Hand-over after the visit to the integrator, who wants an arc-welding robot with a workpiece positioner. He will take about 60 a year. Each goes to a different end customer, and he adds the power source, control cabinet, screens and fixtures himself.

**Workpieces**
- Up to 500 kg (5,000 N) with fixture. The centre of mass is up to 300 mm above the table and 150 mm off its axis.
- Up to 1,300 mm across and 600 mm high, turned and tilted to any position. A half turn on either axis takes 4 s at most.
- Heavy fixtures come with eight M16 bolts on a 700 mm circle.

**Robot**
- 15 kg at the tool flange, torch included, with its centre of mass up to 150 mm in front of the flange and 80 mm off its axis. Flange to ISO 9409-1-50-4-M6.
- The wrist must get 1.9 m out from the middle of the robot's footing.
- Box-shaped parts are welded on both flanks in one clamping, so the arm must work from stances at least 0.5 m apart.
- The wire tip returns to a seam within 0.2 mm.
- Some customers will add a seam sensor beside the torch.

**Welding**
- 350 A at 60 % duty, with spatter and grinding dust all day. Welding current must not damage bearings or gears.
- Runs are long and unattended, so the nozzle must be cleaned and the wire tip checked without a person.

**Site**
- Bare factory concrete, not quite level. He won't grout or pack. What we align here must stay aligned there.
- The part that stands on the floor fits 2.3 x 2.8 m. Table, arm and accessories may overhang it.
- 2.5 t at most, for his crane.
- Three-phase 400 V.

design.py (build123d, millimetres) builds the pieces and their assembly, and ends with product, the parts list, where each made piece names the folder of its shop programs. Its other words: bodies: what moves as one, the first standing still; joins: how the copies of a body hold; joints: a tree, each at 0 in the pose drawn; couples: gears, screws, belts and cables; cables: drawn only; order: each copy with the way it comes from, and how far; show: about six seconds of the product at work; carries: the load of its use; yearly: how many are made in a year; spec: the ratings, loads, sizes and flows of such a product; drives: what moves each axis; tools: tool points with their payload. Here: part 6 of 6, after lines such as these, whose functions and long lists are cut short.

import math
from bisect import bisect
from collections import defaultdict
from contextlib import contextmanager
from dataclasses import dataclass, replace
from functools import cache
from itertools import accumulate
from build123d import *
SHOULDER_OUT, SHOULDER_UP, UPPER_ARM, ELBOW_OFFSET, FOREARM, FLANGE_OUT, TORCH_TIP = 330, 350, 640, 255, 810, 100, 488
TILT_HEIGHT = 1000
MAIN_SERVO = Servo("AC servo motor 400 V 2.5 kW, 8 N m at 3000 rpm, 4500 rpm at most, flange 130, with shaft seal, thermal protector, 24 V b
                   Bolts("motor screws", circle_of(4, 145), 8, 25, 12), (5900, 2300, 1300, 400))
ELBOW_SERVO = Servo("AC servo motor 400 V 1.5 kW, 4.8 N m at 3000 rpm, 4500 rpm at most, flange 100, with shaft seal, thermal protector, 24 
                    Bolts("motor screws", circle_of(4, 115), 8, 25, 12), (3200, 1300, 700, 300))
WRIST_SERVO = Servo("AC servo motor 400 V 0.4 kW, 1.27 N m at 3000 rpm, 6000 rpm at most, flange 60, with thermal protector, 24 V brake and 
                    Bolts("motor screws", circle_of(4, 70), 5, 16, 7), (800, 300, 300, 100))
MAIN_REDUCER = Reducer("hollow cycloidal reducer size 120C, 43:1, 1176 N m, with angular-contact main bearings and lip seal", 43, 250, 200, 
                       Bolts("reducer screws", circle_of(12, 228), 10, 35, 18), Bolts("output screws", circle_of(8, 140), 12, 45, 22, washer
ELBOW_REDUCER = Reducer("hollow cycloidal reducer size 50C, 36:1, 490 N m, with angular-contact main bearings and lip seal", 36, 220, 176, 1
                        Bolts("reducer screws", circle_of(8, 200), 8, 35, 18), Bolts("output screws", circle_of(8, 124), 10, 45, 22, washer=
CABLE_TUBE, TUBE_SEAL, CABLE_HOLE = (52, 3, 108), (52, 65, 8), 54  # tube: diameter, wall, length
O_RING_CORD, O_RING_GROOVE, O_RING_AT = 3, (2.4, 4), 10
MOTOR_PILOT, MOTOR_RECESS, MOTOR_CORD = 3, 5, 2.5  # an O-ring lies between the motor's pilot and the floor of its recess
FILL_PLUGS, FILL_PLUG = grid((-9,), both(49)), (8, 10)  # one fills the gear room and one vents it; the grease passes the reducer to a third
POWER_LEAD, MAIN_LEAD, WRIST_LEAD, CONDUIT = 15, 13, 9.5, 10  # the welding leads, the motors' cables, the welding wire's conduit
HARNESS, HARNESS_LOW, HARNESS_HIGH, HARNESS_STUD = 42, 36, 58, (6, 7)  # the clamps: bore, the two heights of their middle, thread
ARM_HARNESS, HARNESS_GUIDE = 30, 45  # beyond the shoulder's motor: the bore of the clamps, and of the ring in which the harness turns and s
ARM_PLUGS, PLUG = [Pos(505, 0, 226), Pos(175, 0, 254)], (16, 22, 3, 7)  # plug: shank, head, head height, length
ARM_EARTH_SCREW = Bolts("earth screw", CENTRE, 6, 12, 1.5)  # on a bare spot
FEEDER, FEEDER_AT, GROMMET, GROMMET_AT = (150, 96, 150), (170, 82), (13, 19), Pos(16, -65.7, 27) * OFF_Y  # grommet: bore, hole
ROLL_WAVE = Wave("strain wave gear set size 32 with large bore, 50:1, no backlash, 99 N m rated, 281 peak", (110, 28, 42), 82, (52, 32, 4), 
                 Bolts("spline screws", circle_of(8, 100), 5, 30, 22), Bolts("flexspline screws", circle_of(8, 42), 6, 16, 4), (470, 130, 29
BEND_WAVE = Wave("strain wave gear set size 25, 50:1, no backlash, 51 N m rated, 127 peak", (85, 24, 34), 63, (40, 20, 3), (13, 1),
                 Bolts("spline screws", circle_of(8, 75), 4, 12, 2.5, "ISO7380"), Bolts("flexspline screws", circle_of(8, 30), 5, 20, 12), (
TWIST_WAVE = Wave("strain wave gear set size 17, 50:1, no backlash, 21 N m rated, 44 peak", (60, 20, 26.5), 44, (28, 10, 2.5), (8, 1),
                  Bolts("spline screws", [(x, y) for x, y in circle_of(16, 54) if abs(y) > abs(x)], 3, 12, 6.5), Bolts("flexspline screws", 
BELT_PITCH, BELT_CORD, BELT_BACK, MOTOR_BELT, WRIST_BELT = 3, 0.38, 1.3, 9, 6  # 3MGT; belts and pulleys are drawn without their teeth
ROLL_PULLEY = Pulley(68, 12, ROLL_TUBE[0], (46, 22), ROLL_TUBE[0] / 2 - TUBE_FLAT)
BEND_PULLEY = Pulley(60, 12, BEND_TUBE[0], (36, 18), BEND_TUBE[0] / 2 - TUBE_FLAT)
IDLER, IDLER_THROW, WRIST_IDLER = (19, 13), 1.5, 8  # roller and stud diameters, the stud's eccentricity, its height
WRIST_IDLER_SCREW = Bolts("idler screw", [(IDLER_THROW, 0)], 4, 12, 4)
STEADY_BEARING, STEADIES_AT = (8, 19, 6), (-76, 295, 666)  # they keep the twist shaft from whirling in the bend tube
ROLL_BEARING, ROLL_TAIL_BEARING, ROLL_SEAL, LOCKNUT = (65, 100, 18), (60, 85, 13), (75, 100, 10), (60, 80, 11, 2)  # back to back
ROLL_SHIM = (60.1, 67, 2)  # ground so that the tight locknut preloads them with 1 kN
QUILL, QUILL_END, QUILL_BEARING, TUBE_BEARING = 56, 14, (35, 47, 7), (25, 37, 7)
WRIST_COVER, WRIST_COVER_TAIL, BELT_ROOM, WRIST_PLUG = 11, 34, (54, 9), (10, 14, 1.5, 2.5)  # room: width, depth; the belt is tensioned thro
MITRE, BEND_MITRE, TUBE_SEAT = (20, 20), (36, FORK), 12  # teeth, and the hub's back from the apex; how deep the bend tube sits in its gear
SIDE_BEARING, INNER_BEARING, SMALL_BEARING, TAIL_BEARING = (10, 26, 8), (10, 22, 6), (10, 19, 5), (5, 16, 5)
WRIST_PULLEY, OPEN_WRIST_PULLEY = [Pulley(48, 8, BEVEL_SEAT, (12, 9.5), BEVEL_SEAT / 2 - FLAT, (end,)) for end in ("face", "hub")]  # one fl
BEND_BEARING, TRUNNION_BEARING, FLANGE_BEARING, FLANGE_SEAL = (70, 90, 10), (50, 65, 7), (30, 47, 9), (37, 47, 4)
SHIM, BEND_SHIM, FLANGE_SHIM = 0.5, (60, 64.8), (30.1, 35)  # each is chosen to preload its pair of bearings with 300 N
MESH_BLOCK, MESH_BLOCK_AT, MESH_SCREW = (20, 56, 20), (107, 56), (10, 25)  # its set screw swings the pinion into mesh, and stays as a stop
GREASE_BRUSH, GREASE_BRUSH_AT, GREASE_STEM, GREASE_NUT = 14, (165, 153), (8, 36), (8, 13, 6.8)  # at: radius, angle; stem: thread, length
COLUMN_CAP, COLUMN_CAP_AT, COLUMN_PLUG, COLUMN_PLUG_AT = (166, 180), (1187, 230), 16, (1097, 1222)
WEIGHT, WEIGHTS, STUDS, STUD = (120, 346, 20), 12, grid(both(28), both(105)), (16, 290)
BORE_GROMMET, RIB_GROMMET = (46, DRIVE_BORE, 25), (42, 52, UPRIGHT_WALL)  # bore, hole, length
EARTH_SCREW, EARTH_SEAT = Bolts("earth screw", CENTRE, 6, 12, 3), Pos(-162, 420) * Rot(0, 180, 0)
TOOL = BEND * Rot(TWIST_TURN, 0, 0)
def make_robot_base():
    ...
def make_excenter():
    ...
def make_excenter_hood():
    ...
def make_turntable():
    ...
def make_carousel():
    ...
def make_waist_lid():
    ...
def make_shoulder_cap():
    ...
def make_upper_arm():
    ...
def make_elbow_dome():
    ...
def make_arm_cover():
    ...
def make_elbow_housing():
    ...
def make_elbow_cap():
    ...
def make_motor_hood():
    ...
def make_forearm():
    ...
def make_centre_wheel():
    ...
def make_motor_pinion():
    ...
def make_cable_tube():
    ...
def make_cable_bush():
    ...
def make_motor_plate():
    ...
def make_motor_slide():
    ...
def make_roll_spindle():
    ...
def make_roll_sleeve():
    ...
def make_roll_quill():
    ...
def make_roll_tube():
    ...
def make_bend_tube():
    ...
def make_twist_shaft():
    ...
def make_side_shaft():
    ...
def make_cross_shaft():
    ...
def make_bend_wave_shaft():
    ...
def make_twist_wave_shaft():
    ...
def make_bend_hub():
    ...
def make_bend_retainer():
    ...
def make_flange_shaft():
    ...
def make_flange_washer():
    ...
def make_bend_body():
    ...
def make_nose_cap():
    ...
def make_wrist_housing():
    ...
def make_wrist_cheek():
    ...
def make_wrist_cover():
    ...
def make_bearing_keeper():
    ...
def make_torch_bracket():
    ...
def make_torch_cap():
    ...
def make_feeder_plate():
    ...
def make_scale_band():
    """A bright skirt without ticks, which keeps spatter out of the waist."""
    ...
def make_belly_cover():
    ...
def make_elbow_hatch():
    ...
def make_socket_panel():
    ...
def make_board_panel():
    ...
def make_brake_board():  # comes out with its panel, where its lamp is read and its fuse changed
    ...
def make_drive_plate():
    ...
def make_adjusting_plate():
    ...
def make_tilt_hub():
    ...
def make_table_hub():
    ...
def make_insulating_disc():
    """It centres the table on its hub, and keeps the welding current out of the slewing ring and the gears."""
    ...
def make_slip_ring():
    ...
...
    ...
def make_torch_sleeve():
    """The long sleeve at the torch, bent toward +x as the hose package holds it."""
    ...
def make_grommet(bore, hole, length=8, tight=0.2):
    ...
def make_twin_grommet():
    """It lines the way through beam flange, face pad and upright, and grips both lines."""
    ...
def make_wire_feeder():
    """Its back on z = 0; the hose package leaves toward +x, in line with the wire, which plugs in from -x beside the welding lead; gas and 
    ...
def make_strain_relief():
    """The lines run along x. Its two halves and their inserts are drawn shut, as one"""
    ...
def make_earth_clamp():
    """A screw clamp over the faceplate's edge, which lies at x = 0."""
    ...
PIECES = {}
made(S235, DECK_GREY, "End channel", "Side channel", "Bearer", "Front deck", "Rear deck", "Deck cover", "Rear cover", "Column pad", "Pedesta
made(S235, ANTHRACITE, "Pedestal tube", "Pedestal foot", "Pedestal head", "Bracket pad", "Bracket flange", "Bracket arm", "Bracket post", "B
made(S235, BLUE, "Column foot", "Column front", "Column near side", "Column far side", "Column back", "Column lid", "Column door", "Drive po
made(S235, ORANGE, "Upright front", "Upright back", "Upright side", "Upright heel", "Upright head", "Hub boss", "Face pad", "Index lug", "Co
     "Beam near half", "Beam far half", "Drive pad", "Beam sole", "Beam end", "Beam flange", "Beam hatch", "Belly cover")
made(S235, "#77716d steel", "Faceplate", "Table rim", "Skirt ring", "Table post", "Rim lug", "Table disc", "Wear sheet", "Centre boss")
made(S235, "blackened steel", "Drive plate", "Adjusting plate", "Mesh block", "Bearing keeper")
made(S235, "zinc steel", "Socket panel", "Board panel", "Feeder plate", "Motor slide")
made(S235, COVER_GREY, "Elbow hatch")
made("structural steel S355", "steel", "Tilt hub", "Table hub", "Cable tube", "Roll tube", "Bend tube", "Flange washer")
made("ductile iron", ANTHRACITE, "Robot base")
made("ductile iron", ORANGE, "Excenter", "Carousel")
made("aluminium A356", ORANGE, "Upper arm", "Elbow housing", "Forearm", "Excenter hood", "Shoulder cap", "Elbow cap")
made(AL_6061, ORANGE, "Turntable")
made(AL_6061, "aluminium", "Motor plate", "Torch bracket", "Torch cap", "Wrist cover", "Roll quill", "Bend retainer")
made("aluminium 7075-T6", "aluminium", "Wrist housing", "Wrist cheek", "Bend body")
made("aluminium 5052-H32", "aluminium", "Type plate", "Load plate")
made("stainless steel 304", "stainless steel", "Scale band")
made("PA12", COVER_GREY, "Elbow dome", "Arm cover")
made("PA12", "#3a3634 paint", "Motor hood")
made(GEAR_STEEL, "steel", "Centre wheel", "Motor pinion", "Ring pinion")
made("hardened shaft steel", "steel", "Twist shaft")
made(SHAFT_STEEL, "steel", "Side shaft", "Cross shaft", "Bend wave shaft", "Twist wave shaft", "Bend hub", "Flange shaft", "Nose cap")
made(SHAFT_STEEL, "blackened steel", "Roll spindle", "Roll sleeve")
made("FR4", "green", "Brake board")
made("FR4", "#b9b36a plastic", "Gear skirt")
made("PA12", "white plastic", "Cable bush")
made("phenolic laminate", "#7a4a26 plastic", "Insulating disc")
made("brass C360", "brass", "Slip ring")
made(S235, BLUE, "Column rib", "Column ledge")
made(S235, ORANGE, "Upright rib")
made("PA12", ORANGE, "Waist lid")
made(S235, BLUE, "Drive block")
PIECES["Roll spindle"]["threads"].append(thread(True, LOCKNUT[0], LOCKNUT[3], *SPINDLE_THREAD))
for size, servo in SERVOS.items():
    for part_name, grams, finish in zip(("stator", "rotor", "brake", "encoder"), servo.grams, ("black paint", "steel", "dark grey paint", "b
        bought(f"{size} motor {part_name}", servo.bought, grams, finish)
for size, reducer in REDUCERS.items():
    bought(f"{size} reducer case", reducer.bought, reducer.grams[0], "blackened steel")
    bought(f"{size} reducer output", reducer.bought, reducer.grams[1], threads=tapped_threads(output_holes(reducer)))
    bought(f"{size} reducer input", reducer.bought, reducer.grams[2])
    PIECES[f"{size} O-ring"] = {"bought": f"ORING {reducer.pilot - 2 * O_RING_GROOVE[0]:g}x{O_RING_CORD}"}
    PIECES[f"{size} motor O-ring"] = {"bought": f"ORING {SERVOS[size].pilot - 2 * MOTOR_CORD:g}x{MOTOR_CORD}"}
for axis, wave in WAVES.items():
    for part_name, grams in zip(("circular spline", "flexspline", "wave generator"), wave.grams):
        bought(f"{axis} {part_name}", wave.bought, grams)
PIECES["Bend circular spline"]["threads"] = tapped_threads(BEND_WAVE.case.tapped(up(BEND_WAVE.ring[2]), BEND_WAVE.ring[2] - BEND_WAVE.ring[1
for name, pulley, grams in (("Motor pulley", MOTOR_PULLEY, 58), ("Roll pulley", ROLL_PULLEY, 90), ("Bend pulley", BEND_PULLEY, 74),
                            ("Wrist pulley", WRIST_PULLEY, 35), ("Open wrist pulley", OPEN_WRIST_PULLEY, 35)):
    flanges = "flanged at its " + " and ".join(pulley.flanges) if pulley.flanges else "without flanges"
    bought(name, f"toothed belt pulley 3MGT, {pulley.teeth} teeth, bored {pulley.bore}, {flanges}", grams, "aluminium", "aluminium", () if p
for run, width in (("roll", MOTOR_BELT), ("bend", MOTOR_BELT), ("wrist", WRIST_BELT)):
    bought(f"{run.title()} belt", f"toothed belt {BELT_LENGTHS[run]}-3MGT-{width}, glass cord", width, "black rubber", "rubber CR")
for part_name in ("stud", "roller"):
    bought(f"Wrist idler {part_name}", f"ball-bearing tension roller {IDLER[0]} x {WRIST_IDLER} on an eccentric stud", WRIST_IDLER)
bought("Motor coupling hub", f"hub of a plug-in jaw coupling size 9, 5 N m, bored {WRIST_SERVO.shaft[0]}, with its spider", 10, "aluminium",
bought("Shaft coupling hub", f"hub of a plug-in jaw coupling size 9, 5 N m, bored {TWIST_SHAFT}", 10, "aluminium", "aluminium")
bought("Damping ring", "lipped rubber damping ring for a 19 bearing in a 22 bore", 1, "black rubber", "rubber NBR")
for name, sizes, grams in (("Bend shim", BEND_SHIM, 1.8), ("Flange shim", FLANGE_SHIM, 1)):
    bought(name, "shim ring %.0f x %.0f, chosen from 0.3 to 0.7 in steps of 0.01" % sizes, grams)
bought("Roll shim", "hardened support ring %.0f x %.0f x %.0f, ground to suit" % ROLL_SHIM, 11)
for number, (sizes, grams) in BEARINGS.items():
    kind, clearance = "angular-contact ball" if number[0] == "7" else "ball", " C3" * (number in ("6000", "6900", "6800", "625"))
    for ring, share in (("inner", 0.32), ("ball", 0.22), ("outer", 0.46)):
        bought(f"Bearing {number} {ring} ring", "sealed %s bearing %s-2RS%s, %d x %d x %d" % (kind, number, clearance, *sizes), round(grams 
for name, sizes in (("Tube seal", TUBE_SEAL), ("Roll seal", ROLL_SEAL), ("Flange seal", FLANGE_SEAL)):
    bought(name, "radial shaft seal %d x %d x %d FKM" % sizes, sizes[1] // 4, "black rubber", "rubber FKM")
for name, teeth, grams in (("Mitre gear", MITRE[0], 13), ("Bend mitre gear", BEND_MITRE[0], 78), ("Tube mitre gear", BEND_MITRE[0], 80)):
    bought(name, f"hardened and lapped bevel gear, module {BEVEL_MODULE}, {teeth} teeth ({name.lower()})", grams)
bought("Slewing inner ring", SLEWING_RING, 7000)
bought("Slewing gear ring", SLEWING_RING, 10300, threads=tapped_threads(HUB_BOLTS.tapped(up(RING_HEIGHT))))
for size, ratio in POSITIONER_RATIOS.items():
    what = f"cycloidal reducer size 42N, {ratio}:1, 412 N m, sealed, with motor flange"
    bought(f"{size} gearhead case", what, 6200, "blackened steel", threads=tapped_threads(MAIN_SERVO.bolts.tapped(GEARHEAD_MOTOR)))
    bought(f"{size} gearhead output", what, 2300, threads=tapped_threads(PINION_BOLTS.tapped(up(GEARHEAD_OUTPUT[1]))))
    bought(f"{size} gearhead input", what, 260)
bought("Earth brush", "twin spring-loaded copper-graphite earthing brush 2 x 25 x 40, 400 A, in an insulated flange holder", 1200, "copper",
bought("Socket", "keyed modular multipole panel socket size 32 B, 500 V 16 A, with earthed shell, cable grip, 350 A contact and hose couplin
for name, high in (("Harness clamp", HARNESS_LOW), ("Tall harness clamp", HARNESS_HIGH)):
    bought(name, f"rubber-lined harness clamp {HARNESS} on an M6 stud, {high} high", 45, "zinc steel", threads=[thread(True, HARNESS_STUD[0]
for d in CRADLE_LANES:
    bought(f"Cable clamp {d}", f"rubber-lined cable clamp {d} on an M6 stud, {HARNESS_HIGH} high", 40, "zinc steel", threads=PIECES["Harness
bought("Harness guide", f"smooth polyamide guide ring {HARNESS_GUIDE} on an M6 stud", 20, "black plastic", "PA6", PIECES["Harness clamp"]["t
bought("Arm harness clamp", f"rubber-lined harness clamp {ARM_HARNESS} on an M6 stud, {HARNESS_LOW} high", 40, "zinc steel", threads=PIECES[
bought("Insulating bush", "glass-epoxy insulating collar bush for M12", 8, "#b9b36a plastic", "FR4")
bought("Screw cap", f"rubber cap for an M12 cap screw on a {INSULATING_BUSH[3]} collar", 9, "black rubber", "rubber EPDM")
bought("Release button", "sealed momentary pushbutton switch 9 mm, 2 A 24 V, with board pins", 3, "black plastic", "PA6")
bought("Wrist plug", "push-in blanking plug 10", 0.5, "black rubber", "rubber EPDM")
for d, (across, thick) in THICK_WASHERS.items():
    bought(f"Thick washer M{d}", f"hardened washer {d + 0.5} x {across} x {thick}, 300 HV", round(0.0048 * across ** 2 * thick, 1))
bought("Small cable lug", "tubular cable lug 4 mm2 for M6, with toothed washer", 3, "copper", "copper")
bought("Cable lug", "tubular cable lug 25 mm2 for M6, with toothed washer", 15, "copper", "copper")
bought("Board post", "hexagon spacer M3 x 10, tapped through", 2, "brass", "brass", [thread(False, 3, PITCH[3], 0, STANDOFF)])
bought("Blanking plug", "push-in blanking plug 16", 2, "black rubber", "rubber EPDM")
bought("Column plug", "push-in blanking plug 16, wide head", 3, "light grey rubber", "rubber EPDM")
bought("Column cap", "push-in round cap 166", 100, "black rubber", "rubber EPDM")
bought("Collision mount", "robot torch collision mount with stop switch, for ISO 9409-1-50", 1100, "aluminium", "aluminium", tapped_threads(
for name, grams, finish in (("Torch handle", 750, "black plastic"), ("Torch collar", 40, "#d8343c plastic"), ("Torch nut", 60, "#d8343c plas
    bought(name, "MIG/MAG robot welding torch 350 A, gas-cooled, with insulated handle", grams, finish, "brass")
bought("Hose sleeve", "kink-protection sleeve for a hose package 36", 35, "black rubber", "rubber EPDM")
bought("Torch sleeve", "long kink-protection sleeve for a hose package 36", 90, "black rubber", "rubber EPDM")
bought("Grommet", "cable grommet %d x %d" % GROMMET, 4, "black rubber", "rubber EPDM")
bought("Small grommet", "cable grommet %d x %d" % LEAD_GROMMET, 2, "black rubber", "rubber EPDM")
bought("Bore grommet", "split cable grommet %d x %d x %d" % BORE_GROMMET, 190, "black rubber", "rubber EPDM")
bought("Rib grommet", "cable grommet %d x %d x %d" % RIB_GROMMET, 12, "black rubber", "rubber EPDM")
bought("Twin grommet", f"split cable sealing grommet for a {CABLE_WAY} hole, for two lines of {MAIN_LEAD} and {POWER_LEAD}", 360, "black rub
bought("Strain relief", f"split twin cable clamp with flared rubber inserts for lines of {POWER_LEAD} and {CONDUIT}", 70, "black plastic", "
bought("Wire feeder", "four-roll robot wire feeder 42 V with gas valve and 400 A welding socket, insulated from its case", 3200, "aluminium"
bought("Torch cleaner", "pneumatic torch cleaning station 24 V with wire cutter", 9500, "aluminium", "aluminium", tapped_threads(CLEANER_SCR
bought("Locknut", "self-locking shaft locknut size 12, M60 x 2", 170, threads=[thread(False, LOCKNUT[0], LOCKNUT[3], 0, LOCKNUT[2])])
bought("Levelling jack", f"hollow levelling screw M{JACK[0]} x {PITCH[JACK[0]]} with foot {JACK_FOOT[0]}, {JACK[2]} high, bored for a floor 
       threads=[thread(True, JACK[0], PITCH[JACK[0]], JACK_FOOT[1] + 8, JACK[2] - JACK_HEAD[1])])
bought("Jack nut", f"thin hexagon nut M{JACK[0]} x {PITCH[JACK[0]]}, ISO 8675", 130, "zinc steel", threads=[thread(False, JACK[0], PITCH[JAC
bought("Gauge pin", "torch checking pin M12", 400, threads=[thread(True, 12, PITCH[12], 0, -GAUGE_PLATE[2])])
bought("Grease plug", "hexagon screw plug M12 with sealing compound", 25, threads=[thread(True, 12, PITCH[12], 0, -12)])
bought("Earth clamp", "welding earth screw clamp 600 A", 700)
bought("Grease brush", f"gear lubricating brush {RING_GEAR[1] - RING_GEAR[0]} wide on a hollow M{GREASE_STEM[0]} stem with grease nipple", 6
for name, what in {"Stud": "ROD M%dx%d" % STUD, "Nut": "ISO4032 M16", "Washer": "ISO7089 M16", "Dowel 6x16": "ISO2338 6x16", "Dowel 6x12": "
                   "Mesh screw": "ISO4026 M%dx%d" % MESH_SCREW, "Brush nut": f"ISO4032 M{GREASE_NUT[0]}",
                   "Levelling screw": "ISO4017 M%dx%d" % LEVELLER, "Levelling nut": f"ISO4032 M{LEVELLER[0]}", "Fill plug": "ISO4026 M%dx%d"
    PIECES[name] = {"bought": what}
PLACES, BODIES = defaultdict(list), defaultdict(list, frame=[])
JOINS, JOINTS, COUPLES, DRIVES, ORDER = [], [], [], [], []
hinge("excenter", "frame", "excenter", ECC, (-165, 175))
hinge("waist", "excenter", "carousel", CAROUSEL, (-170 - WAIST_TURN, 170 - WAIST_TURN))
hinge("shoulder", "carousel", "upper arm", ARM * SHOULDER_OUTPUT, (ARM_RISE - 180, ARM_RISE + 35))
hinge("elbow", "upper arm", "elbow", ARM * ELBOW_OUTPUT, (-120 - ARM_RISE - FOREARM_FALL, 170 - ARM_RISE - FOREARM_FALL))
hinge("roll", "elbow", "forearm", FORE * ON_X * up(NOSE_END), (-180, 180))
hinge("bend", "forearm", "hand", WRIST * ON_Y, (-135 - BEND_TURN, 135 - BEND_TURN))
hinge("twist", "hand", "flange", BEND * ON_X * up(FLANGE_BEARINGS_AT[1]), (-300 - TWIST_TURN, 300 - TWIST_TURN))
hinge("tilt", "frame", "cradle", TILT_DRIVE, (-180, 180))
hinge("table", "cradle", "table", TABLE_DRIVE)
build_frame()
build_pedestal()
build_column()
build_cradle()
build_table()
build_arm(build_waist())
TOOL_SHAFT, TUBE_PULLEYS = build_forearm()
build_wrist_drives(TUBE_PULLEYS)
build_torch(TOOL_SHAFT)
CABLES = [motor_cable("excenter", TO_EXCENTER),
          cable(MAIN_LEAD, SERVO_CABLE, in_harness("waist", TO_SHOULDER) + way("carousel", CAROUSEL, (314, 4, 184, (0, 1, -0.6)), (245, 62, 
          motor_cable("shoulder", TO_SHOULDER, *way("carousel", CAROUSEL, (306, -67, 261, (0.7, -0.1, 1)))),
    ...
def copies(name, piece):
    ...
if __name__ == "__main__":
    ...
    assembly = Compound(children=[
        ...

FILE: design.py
        *copies("Column near side", make_column_near_side()),  # Column near side
        *copies("Column far side", make_column_far_side()),  # Column far side
        *copies("Column rib", make_column_rib()),  # Column rib
        *copies("Column ledge", make_column_ledge()),  # Column ledge
        *copies("Drive block", make_drive_block()),  # Drive block
        *copies("Column back", make_column_back()),  # Column back
        *copies("Tall harness clamp", make_harness_clamp(HARNESS_HIGH)),  # Tall harness clamp
        *copies("Drive plate", make_drive_plate()),  # Drive plate
        *copies("Slewing inner ring", make_slewing_inner_ring()),  # Slewing inner ring
        *copies("Slewing gear ring", make_slewing_gear_ring()),  # Slewing gear ring
        *copies("Cap screw M12x50", make_screw("ISO4762", 12, 50)),  # Cap screw M12x50
        *copies("Adjusting plate", make_adjusting_plate()),  # Adjusting plate
        *copies("Tilt gearhead case", make_gearhead_case()),  # Tilt gearhead case
        *copies("Tilt gearhead output", make_gearhead_output()),  # Tilt gearhead output
        *copies("Tilt gearhead input", make_gearhead_input()),  # Tilt gearhead input
        *copies("Ring pinion", make_ring_pinion()),  # Ring pinion
        *copies("Mesh block", make_mesh_block()),  # Mesh block
        *copies("Mesh screw", make_screw("ISO4026", *MESH_SCREW)),  # Mesh screw
        *copies("Grease brush", make_grease_brush()),  # Grease brush
        *copies("Brush nut", make_nut(*GREASE_NUT)),  # Brush nut
        *copies("Cable clamp 13", make_harness_clamp(HARNESS_HIGH, MAIN_LEAD)),  # Cable clamp 13
        *copies("Cable clamp 15", make_harness_clamp(HARNESS_HIGH, POWER_LEAD)),  # Cable clamp 15
        *copies("Bore grommet", make_grommet(*BORE_GROMMET, tight=1)),  # Bore grommet
        *copies("Rib grommet", make_grommet(*RIB_GROMMET, tight=1)),  # Rib grommet
        *copies("Twin grommet", make_twin_grommet()),  # Twin grommet
        *copies("Cap screw M8x25", make_screw("ISO4762", 8, 25)),  # Cap screw M8x25
        *copies("Main motor stator", make_stator(MAIN_SERVO)),  # Main motor stator
        *copies("Main motor rotor", make_rotor(MAIN_SERVO)),  # Main motor rotor
        *copies("Main motor brake", make_brake(MAIN_SERVO)),  # Main motor brake
        *copies("Main motor encoder", make_encoder(MAIN_SERVO)),  # Main motor encoder
        *copies("Cap screw M12x45", make_screw("ISO4762", 12, 45)),  # Cap screw M12x45
        *copies("Column lid", make_column_lid()),  # Column lid
        *copies("Button screw M6x16", make_screw("ISO7380", 6, 16)),  # Button screw M6x16
        *copies("Column door", make_column_door()),  # Column door
        *copies("Button screw M6x12", make_screw("ISO7380", 6, 12)),  # Button screw M6x12
        *copies("Socket panel", make_socket_panel()),  # Socket panel
        *copies("Button screw M5x12", make_screw("ISO7380", 5, 12)),  # Button screw M5x12
        *copies("Socket", make_socket()),  # Socket
        *copies("Cap screw M5x10", make_screw("ISO4762", 5, 10)),  # Cap screw M5x10
        *copies("Column cap", make_plug(*COLUMN_CAP, 3, 10)),  # Column cap
        *copies("Column plug", make_plug(COLUMN_PLUG, 28, 3, 7)),  # Column plug
        *copies("Load plate", make_load_plate()),  # Load plate
        *copies("Tilt hub", make_tilt_hub()),  # Tilt hub
        *copies("Upright front", make_upright_front()),  # Upright front
        *copies("Upright side", make_upright_side()),  # Upright side
        *copies("Upright heel", make_upright_heel()),  # Upright heel
        *copies("Upright rib", make_upright_rib()),  # Upright rib
        *copies("Upright back", make_upright_back()),  # Upright back
        *copies("Upright head", make_upright_head()),  # Upright head
        *copies("Hub boss", make_hub_boss()),  # Hub boss
        *copies("Index lug", make_index_lug()),  # Index lug
        *copies("Face pad", make_face_pad()),  # Face pad
        *copies("Cap screw M6x12", make_screw("ISO4762", 6, 12)),  # Cap screw M6x12
        *copies("Cap screw M12x120", make_screw("ISO4762", 12, 120)),  # Cap screw M12x120
        *copies("Hub hatch", make_hub_hatch()),  # Hub hatch
        *copies("Stud", make_stud()),  # Stud
        *copies("Counterweight", make_counterweight()),  # Counterweight
        *copies("Washer", make_washer()),  # Washer
        *copies("Nut", make_nut(STUD[0], 24, 14.8)),  # Nut
        *copies("Beam near half", make_beam_near_half()),  # Beam near half
        *copies("Beam far half", make_beam_far_half()),  # Beam far half
        *copies("Beam sole", make_beam_sole()),  # Beam sole
        *copies("Beam end", make_beam_end()),  # Beam end
        *copies("Beam flange", make_beam_flange()),  # Beam flange
        *copies("Drive pad", make_drive_pad()),  # Drive pad
        *copies("Hex bolt M16x40", make_screw("ISO4017", 16, 40)),  # Hex bolt M16x40
        *copies("Table gearhead case", make_gearhead_case()),  # Table gearhead case
        *copies("Table gearhead output", make_gearhead_output()),  # Table gearhead output
        *copies("Table gearhead input", make_gearhead_input()),  # Table gearhead input
        *copies("Earth brush", make_earth_brush()),  # Earth brush
        *copies("Cap screw M6x16", make_screw("ISO4762", 6, 16)),  # Cap screw M6x16
        *copies("Beam hatch", make_beam_hatch()),  # Beam hatch
        *copies("Cable lug", make_cable_lug(11, EARTH_SCREW)),  # Cable lug
        *copies("Blanking plug", make_plug(*PLUG)),  # Blanking plug
        *copies("Type plate", make_type_plate()),  # Type plate
        *copies("Table hub", make_table_hub()),  # Table hub
        *copies("Insulating disc", make_insulating_disc()),  # Insulating disc
        *copies("Faceplate", make_faceplate()),  # Faceplate
        *copies("Table post", make_table_post()),  # Table post
        *copies("Skirt ring", make_skirt_ring()),  # Skirt ring
        *copies("Gear skirt", make_gear_skirt()),  # Gear skirt
        *copies("Table rim", make_table_rim()),  # Table rim
        *copies("Rim lug", make_rim_lug()),  # Rim lug
        *copies("Slip ring", make_slip_ring()),  # Slip ring
        *copies("Cap screw M6x20", make_screw("ISO4762", 6, 20)),  # Cap screw M6x20
        *copies("Insulating bush", make_insulating_bush()),  # Insulating bush
        *copies("Screw cap", make_screw_cap()),  # Screw cap
        *copies("Thick washer M12", make_thick_washer(12)),  # Thick washer M12
        *copies("Cap screw M12x70", make_screw("ISO4762", 12, 70)),  # Cap screw M12x70
        *copies("Table disc", make_table_disc()),  # Table disc
        *copies("Centre boss", make_centre_boss()),  # Centre boss
        *copies("Wear sheet", make_wear_sheet()),  # Wear sheet
        *copies("Button screw M10x30", make_screw("ISO7380", 10, 30)),  # Button screw M10x30
        *copies("Earth clamp", make_earth_clamp()),  # Earth clamp
        *copies("Turntable", make_turntable()),  # Turntable
        *copies("Carousel", make_carousel()),  # Carousel
        *copies("Harness clamp", make_harness_clamp(HARNESS_LOW)),  # Harness clamp
        *copies("Fill plug", make_screw("ISO4026", *FILL_PLUG)),  # Fill plug
        *copies("Main motor O-ring", make_o_ring(MAIN_SERVO.pilot - 2 * MOTOR_CORD, MOTOR_CORD)),  # Main motor O-ring
        *copies("Motor pinion", make_motor_pinion()),  # Motor pinion
        *copies("Set screw M5x5", make_screw("ISO4026", 5, 5)),  # Set screw M5x5
        *copies("Tube seal", make_lip_seal(*TUBE_SEAL)),  # Tube seal
        *copies("Main reducer case", make_reducer_case(MAIN_REDUCER)),  # Main reducer case
        *copies("Main reducer output", make_reducer_output(MAIN_REDUCER)),  # Main reducer output
        *copies("Main reducer input", make_reducer_input()),  # Main reducer input
        *copies("Centre wheel", make_centre_wheel()),  # Centre wheel
        *copies("Cable tube", make_cable_tube()),  # Cable tube
        *copies("Cable bush", make_cable_bush()),  # Cable bush
        *copies("Main O-ring", make_o_ring(MAIN_REDUCER.pilot - 2 * O_RING_GROOVE[0], O_RING_CORD)),  # Main O-ring
        *copies("Cap screw M10x35", make_screw("ISO4762", 10, 35)),  # Cap screw M10x35
        *copies("Scale band", make_scale_band()),  # Scale band
        *copies("Button screw M4x10", make_screw("ISO7380", 4, 10)),  # Button screw M4x10
        *copies("Excenter", make_excenter()),  # Excenter
        *copies("Excenter hood", make_excenter_hood()),  # Excenter hood
        *copies("Cap screw M5x16", make_screw("ISO4762", 5, 16)),  # Cap screw M5x16
        *copies("Belly cover", make_belly_cover()),  # Belly cover
        *copies("Robot base", make_robot_base()),  # Robot base
        *copies("Cap screw M16x35", make_screw("ISO4762", 16, 35)),  # Cap screw M16x35
        *copies("Board panel", make_board_panel()),  # Board panel
        *copies("Board post", make_board_post()),  # Board post
        *copies("Button screw M3x10", make_screw("ISO7380", 3, 10)),  # Button screw M3x10
        *copies("Brake board", make_brake_board()),  # Brake board
        *copies("Release button", make_release_button()),  # Release button
        *copies("Button screw M3x6", make_screw("ISO7380", 3, 6)),  # Button screw M3x6
        *copies("Upper arm", make_upper_arm()),  # Upper arm
        *copies("Elbow housing", make_elbow_housing()),  # Elbow housing
        *copies("Elbow motor O-ring", make_o_ring(ELBOW_SERVO.pilot - 2 * MOTOR_CORD, MOTOR_CORD)),  # Elbow motor O-ring
        *copies("Elbow motor stator", make_stator(ELBOW_SERVO)),  # Elbow motor stator
        *copies("Elbow motor rotor", make_rotor(ELBOW_SERVO)),  # Elbow motor rotor
        *copies("Elbow motor brake", make_brake(ELBOW_SERVO)),  # Elbow motor brake
        *copies("Elbow motor encoder", make_encoder(ELBOW_SERVO)),  # Elbow motor encoder
        *copies("Elbow reducer case", make_reducer_case(ELBOW_REDUCER)),  # Elbow reducer case
        *copies("Elbow reducer output", make_reducer_output(ELBOW_REDUCER)),  # Elbow reducer output
        *copies("Elbow reducer input", make_reducer_input()),  # Elbow reducer input
        *copies("Elbow O-ring", make_o_ring(ELBOW_REDUCER.pilot - 2 * O_RING_GROOVE[0], O_RING_CORD)),  # Elbow O-ring
        *copies("Cap screw M8x35", make_screw("ISO4762", 8, 35)),  # Cap screw M8x35
        *copies("Thick washer M10", make_thick_washer(10)),  # Thick washer M10
        *copies("Cap screw M10x45", make_screw("ISO4762", 10, 45)),  # Cap screw M10x45
        *copies("Harness guide", make_harness_clamp(HARNESS_LOW, HARNESS_GUIDE)),  # Harness guide
        *copies("Small cable lug", make_cable_lug(6, ARM_EARTH_SCREW)),  # Small cable lug
        *copies("Arm harness clamp", make_harness_clamp(HARNESS_LOW, ARM_HARNESS)),  # Arm harness clamp
        *copies("Elbow dome", make_elbow_dome()),  # Elbow dome
        *copies("Cap screw M5x12", make_screw("ISO4762", 5, 12)),  # Cap screw M5x12
        *copies("Arm cover", make_arm_cover()),  # Arm cover
        *copies("Button screw M5x25", make_screw("ISO7380", 5, 25)),  # Button screw M5x25
        *copies("Shoulder cap", make_shoulder_cap()),  # Shoulder cap
        *copies("Elbow cap", make_elbow_cap()),  # Elbow cap
        *copies("Waist lid", make_waist_lid()),  # Waist lid
        *copies("Forearm", make_forearm()),  # Forearm
        *copies("Roll spindle", make_roll_spindle()),  # Roll spindle
        *copies("Bearing 6805 inner ring", make_inner_ring(*TUBE_BEARING)),  # Bearing 6805 inner ring
        *copies("Bearing 6805 outer ring", make_outer_ring(*TUBE_BEARING)),  # Bearing 6805 outer ring
        *copies("Bearing 6805 ball ring", make_ball_ring(*TUBE_BEARING)),  # Bearing 6805 ball ring
        *copies("Roll sleeve", make_roll_sleeve()),  # Roll sleeve
        *copies("Bearing 7013 inner ring", make_inner_ring(*ROLL_BEARING)),  # Bearing 7013 inner ring
        *copies("Bearing 7013 outer ring", make_outer_ring(*ROLL_BEARING)),  # Bearing 7013 outer ring
        *copies("Bearing 7013 ball ring", make_ball_ring(*ROLL_BEARING)),  # Bearing 7013 ball ring
        *copies("Roll seal", make_lip_seal(*ROLL_SEAL)),  # Roll seal
        *copies("Roll shim", make_shim(*ROLL_SHIM)),  # Roll shim
        *copies("Bearing 71912 inner ring", make_inner_ring(*ROLL_TAIL_BEARING)),  # Bearing 71912 inner ring
        *copies("Bearing 71912 outer ring", make_outer_ring(*ROLL_TAIL_BEARING)),  # Bearing 71912 outer ring
        *copies("Bearing 71912 ball ring", make_ball_ring(*ROLL_TAIL_BEARING)),  # Bearing 71912 ball ring
        *copies("Locknut", make_locknut()),  # Locknut
        *copies("Roll flexspline", make_flexspline(ROLL_WAVE)),  # Roll flexspline
        *copies("Roll circular spline", make_circular_spline(ROLL_WAVE)),  # Roll circular spline
        *copies("Roll quill", make_roll_quill()),  # Roll quill
        *copies("Bearing 6807 inner ring", make_inner_ring(*QUILL_BEARING)),  # Bearing 6807 inner ring
        *copies("Bearing 6807 outer ring", make_outer_ring(*QUILL_BEARING)),  # Bearing 6807 outer ring
        *copies("Bearing 6807 ball ring", make_ball_ring(*QUILL_BEARING)),  # Bearing 6807 ball ring
        *copies("Roll tube", make_roll_tube()),  # Roll tube
        *copies("Roll wave generator", make_wave_generator(ROLL_WAVE)),  # Roll wave generator
        *copies("Cap screw M5x30", make_screw("ISO4762", 5, 30)),  # Cap screw M5x30
        *copies("Roll pulley", make_tube_pulley(ROLL_PULLEY, TUBE_BEARING)),  # Roll pulley
        *copies("Set screw M4x5", make_screw("ISO4026", 4, 5)),  # Set screw M4x5
        *copies("Bend tube", make_bend_tube()),  # Bend tube
        *copies("Twist shaft", make_twist_shaft()),  # Twist shaft
        *copies("Bearing 698 inner ring", make_inner_ring(*STEADY_BEARING)),  # Bearing 698 inner ring
        *copies("Bearing 698 outer ring", make_outer_ring(*STEADY_BEARING)),  # Bearing 698 outer ring
        *copies("Bearing 698 ball ring", make_ball_ring(*STEADY_BEARING)),  # Bearing 698 ball ring
        *copies("Damping ring", make_damping_ring()),  # Damping ring
        *copies("Shaft coupling hub", make_coupling_hub(keyed=False)),  # Shaft coupling hub
        *copies("Tube mitre gear", make_tube_mitre_gear()),  # Tube mitre gear
        *copies("Mitre gear", make_mitre_gear(*MITRE)),  # Mitre gear
        *copies("Bend pulley", make_tube_pulley(BEND_PULLEY)),  # Bend pulley
        *copies("Dowel 6x16", make_dowel(6, 16)),  # Dowel 6x16
        *copies("Wrist housing", make_wrist_housing()),  # Wrist housing
        *copies("Cap screw M8x45", make_screw("ISO4762", 8, 45)),  # Cap screw M8x45
        *copies("Cross shaft", make_cross_shaft()),  # Cross shaft
        *copies("Bearing 6900 inner ring", make_inner_ring(*INNER_BEARING)),  # Bearing 6900 inner ring
        *copies("Bearing 6900 outer ring", make_outer_ring(*INNER_BEARING)),  # Bearing 6900 outer ring
        *copies("Bearing 6900 ball ring", make_ball_ring(*INNER_BEARING)),  # Bearing 6900 ball ring
        *copies("Bearing 6000 inner ring", make_inner_ring(*SIDE_BEARING)),  # Bearing 6000 inner ring
        *copies("Bearing 6000 outer ring", make_outer_ring(*SIDE_BEARING)),  # Bearing 6000 outer ring
        *copies("Bearing 6000 ball ring", make_ball_ring(*SIDE_BEARING)),  # Bearing 6000 ball ring
        *copies("Bearing keeper", make_bearing_keeper()),  # Bearing keeper
        *copies("Button screw M3x8", make_screw("ISO7380", 3, 8)),  # Button screw M3x8
        *copies("Bend body", make_bend_body()),  # Bend body
        *copies("Twist wave shaft", make_twist_wave_shaft()),  # Twist wave shaft
        *copies("Bearing 625 inner ring", make_inner_ring(*TAIL_BEARING)),  # Bearing 625 inner ring
        *copies("Bearing 625 outer ring", make_outer_ring(*TAIL_BEARING)),  # Bearing 625 outer ring
        *copies("Bearing 625 ball ring", make_ball_ring(*TAIL_BEARING)),  # Bearing 625 ball ring
        *copies("Twist circular spline", make_circular_spline(TWIST_WAVE)),  # Twist circular spline
        *copies("Cap screw M3x12", make_screw("ISO4762", 3, 12)),  # Cap screw M3x12
        *copies("Twist wave generator", make_wave_generator(TWIST_WAVE)),  # Twist wave generator
        *copies("Nose cap", make_nose_cap()),  # Nose cap
        *copies("Bearing 71906 inner ring", make_inner_ring(*FLANGE_BEARING)),  # Bearing 71906 inner ring
        *copies("Bearing 71906 outer ring", make_outer_ring(*FLANGE_BEARING)),  # Bearing 71906 outer ring
        *copies("Bearing 71906 ball ring", make_ball_ring(*FLANGE_BEARING)),  # Bearing 71906 ball ring
        *copies("Flange seal", make_lip_seal(*FLANGE_SEAL)),  # Flange seal
        *copies("Flange shaft", make_flange_shaft()),  # Flange shaft
        *copies("Flange shim", make_shim(*FLANGE_SHIM)),  # Flange shim
        *copies("Flange washer", make_flange_washer()),  # Flange washer
        *copies("Twist flexspline", make_flexspline(TWIST_WAVE)),  # Twist flexspline
        *copies("Cap screw M5x20", make_screw("ISO4762", 5, 20)),  # Cap screw M5x20
        *copies("Bend flexspline", make_flexspline(BEND_WAVE)),  # Bend flexspline
        *copies("Bend hub", make_bend_hub()),  # Bend hub
        *copies("Bearing 71814 inner ring", make_inner_ring(*BEND_BEARING)),  # Bearing 71814 inner ring
        *copies("Bearing 71814 outer ring", make_outer_ring(*BEND_BEARING)),  # Bearing 71814 outer ring
        *copies("Bearing 71814 ball ring", make_ball_ring(*BEND_BEARING)),  # Bearing 71814 ball ring
        *copies("Wrist cheek", make_wrist_cheek()),  # Wrist cheek
        *copies("Bend circular spline", make_circular_spline(BEND_WAVE, tapped=True)),  # Bend circular spline
        *copies("Button screw M4x12", make_screw("ISO7380", 4, 12)),  # Button screw M4x12
        *copies("Bend wave shaft", make_bend_wave_shaft()),  # Bend wave shaft
        *copies("Bend wave generator", make_wave_generator(BEND_WAVE)),  # Bend wave generator
        *copies("Bearing 6800 inner ring", make_inner_ring(*SMALL_BEARING)),  # Bearing 6800 inner ring
        *copies("Bearing 6800 outer ring", make_outer_ring(*SMALL_BEARING)),  # Bearing 6800 outer ring
        *copies("Bearing 6800 ball ring", make_ball_ring(*SMALL_BEARING)),  # Bearing 6800 ball ring
        *copies("Side shaft", make_side_shaft()),  # Side shaft
        *copies("Bend mitre gear", make_mitre_gear(*BEND_MITRE)),  # Bend mitre gear

        *copies("Cap screw M6x30", make_screw("ISO4762", 6, 30)),  # Cap screw M6x30
        *copies("Bearing 71810 inner ring", make_inner_ring(*TRUNNION_BEARING)),  # Bearing 71810 inner ring
        *copies("Bearing 71810 outer ring", make_outer_ring(*TRUNNION_BEARING)),  # Bearing 71810 outer ring
        *copies("Bearing 71810 ball ring", make_ball_ring(*TRUNNION_BEARING)),  # Bearing 71810 ball ring
        *copies("Bend shim", make_shim(*BEND_SHIM)),  # Bend shim
        *copies("Bend retainer", make_bend_retainer()),  # Bend retainer
        *copies("Cap screw M4x12", make_screw("ISO4762", 4, 12)),  # Cap screw M4x12
        *copies("Open wrist pulley", make_wrist_pulley(OPEN_WRIST_PULLEY)),  # Open wrist pulley
        *copies("Wrist pulley", make_wrist_pulley(WRIST_PULLEY)),  # Wrist pulley
        *copies("Wrist idler stud", make_idler_stud(WRIST_IDLER, WRIST_IDLER_SCREW)),  # Wrist idler stud
        *copies("Wrist idler roller", make_idler_roller(WRIST_IDLER)),  # Wrist idler roller
        *copies("Wrist belt", make_toothed_belt("wrist", WRIST_BELT)),  # Wrist belt
        *copies("Wrist cover", make_wrist_cover()),  # Wrist cover
        *copies("Wrist plug", make_plug(*WRIST_PLUG)),  # Wrist plug
        *copies("Motor plate", make_motor_plate()),  # Motor plate
        *copies("Motor slide", make_motor_slide()),  # Motor slide
        *copies("Thick washer M5", make_thick_washer(5)),  # Thick washer M5
        *copies("Wrist motor stator", make_stator(WRIST_SERVO)),  # Wrist motor stator
        *copies("Wrist motor rotor", make_rotor(WRIST_SERVO)),  # Wrist motor rotor
        *copies("Wrist motor brake", make_brake(WRIST_SERVO)),  # Wrist motor brake
        *copies("Wrist motor encoder", make_encoder(WRIST_SERVO)),  # Wrist motor encoder
        *copies("Motor pulley", make_motor_pulley()),  # Motor pulley
        *copies("Motor coupling hub", make_coupling_hub(keyed=True)),  # Motor coupling hub
        *copies("Roll belt", make_toothed_belt("roll", MOTOR_BELT)),  # Roll belt
        *copies("Bend belt", make_toothed_belt("bend", MOTOR_BELT)),  # Bend belt
        *copies("Grease plug", make_screw("ISO4017", 12, 12)),  # Grease plug
        *copies("Motor hood", make_motor_hood()),  # Motor hood
        *copies("Elbow hatch", make_elbow_hatch()),  # Elbow hatch
        *copies("Feeder plate", make_feeder_plate()),  # Feeder plate
        *copies("Wire feeder", make_wire_feeder()),  # Wire feeder
        *copies("Strain relief", make_strain_relief()),  # Strain relief
        *copies("Thick washer M6", make_thick_washer(6)),  # Thick washer M6
        *copies("Dowel 6x12", make_dowel(6, 12)),  # Dowel 6x12
        *copies("Collision mount", make_collision_mount()),  # Collision mount
        *copies("Torch bracket", make_torch_bracket()),  # Torch bracket
        *copies("Torch handle", make_torch_handle()),  # Torch handle
        *copies("Torch collar", make_torch_collar()),  # Torch collar
        *copies("Torch nut", make_torch_nut()),  # Torch nut
        *copies("Torch neck", make_torch_neck()),  # Torch neck
        *copies("Torch cap", make_torch_cap()),  # Torch cap
        *copies("Cap screw M6x40", make_screw("ISO4762", 6, 40)),  # Cap screw M6x40
        *copies("Hose sleeve", make_hose_sleeve()),  # Hose sleeve
        *copies("Torch sleeve", make_torch_sleeve()),  # Torch sleeve
        *copies("Grommet", make_grommet(*GROMMET)),  # Grommet
    ])

product = {
    "name": "Arc-welding robot with excenter axis and L-positioner",
    "yearly": 60,
    "pieces": PIECES,
    "bodies": dict(BODIES),
    "joins": JOINS,
    "joints": JOINTS,
    "couples": COUPLES,
    "drives": DRIVES,
    "tools": [{"on": TOOL_SHAFT, "at": list((TOOL * Pos(FLANGE_OUT, 0, 0)).position), "payload_kg": 15},
              {"on": "Wear sheet-1", "at": [0, 200, TILT_HEIGHT + 370], "payload_kg": 500}],
    # Supply rails, all from the cabinet and the welding supply, which end at the sockets on the robot's base, the column's back and the wire feeder:
    # - 400 V three-phase from one amplifier for each axis, whose current limits keep the gears within their ratings.
    #   Excenter, waist, shoulder: 6 A, 15 A peak; elbow: 4 A, 10 A peak; tilt: 4.6 A, 9.2 A peak; table: 6 A, 12 A peak;
    #   each by its own 13 mm hybrid cable (4 x 1.5 mm2 with earth, a brake pair, a shielded encoder pair).
    #   Roll: 1.2 A, 3 A peak; bend: 1.1 A, 2.2 A peak; twist: 0.55 A, 0.8 A peak; each by its own 9.5 mm hybrid cable (4 x 0.5 mm2 and the same pairs).
    #   All lines in the arm are torsion-rated robot cable and hose (PUR jacket, gliding wraps, served shields), for 180 degrees of twist a metre each way in lasting duty and 360 at most.
    #   Where a loop leans on its casting, the lines lie greased in a loose sleeve of polyamide braid
    #   The plugs' shells go on after the lines are drawn in.
    # - 24 V from a 20 A supply for the robot's seven brakes, which take 3.7 A. Each amplifier switches its brake's plus pole by a short-circuit-proof output:
    #   socket, first grey cable, a blocking diode on the brake board, second grey cable, the brake pair. All returns lie on the earthed 0 V, so that a chafed core can only apply a brake.
    #   The positioner's two brakes take 1.5 A straight from their amplifiers, switched in the same way.
    # - 12 V, 0.1 A for each encoder, from its amplifier over the encoder pair.
    # - Welding current, 350 A at 60% duty and 32 V, stays out of the arm: the lead and the wire conduit hang in a loop from the balancer on the welding supply's boom,
    #   and are drawn from the strain relief on the elbow cap to their plugs on the feeder. From there the hose package goes to the torch.
    #   The current returns through the insulated table, slip ring, brushes and 15 mm lead (70 mm2) to the column's socket.
    # - Shielding gas, 20 l/min: the blue hose to the feeder's valve, then the hose package. Hoses are listed as cables, without their bores
    # - 42 V, 4 A for the feeder and its valve, and the collision switch's pair: the grey 6 mm cable; the pair goes on in the hose package and the 4 mm lead.
    # - 24 V, 0.5 A and air for the cleaner: its 10 mm hybrid lead, from the base's socket through the pedestal.
    # - Earth: both sockets' shells, each motor's earth core for the link that it is screwed to, the 5 mm lead (4 mm2) from the base's socket to the upper arm,
    #   and the green lead on the cradle, whose slack lies on the floor.
    # The cell runs only behind its screens with the door shut: nothing else keeps people from the arm and the cradle.
    # The stop buttons on cabinet and pendant, the door switch and the collision switch cut all amplifiers (safe torque off) and the brakes' 24 V.
    # To free the arm after a stop, a key switch on the cabinet feeds only the release buttons, through the board's 5 A fuse, and each brake's core is live only while its button is held.
    "cables": CABLES,
    "order": ORDER,
    "show": [{"move": {"shoulder": -22, "elbow": -8, "bend": 20}, "seconds": 1},
             {"move": {"tilt": -35, "table": 90, "excenter": 35, "waist": -28, "roll": 35, "twist": -60}, "seconds": 1.5},
             {"move": {"shoulder": -14, "elbow": 8, "bend": -15}, "seconds": 0.8},
             {"move": {"table": 360, "twist": 40, "roll": 10, "waist": -36}, "seconds": 2.2, "steady": True},
             {"move": {"tilt": 0, "shoulder": -15, "elbow": 0, "excenter": 0, "waist": 0, "roll": 0, "bend": 0, "twist": 0}, "seconds": 1.2},
             {"move": {"shoulder": 0}, "seconds": 0.6}],
    "carries": [{"on": ["Wear sheet-1"], "newtons": 5000}],
    "spec": {"grams": 2200000, "volts": 400},
}
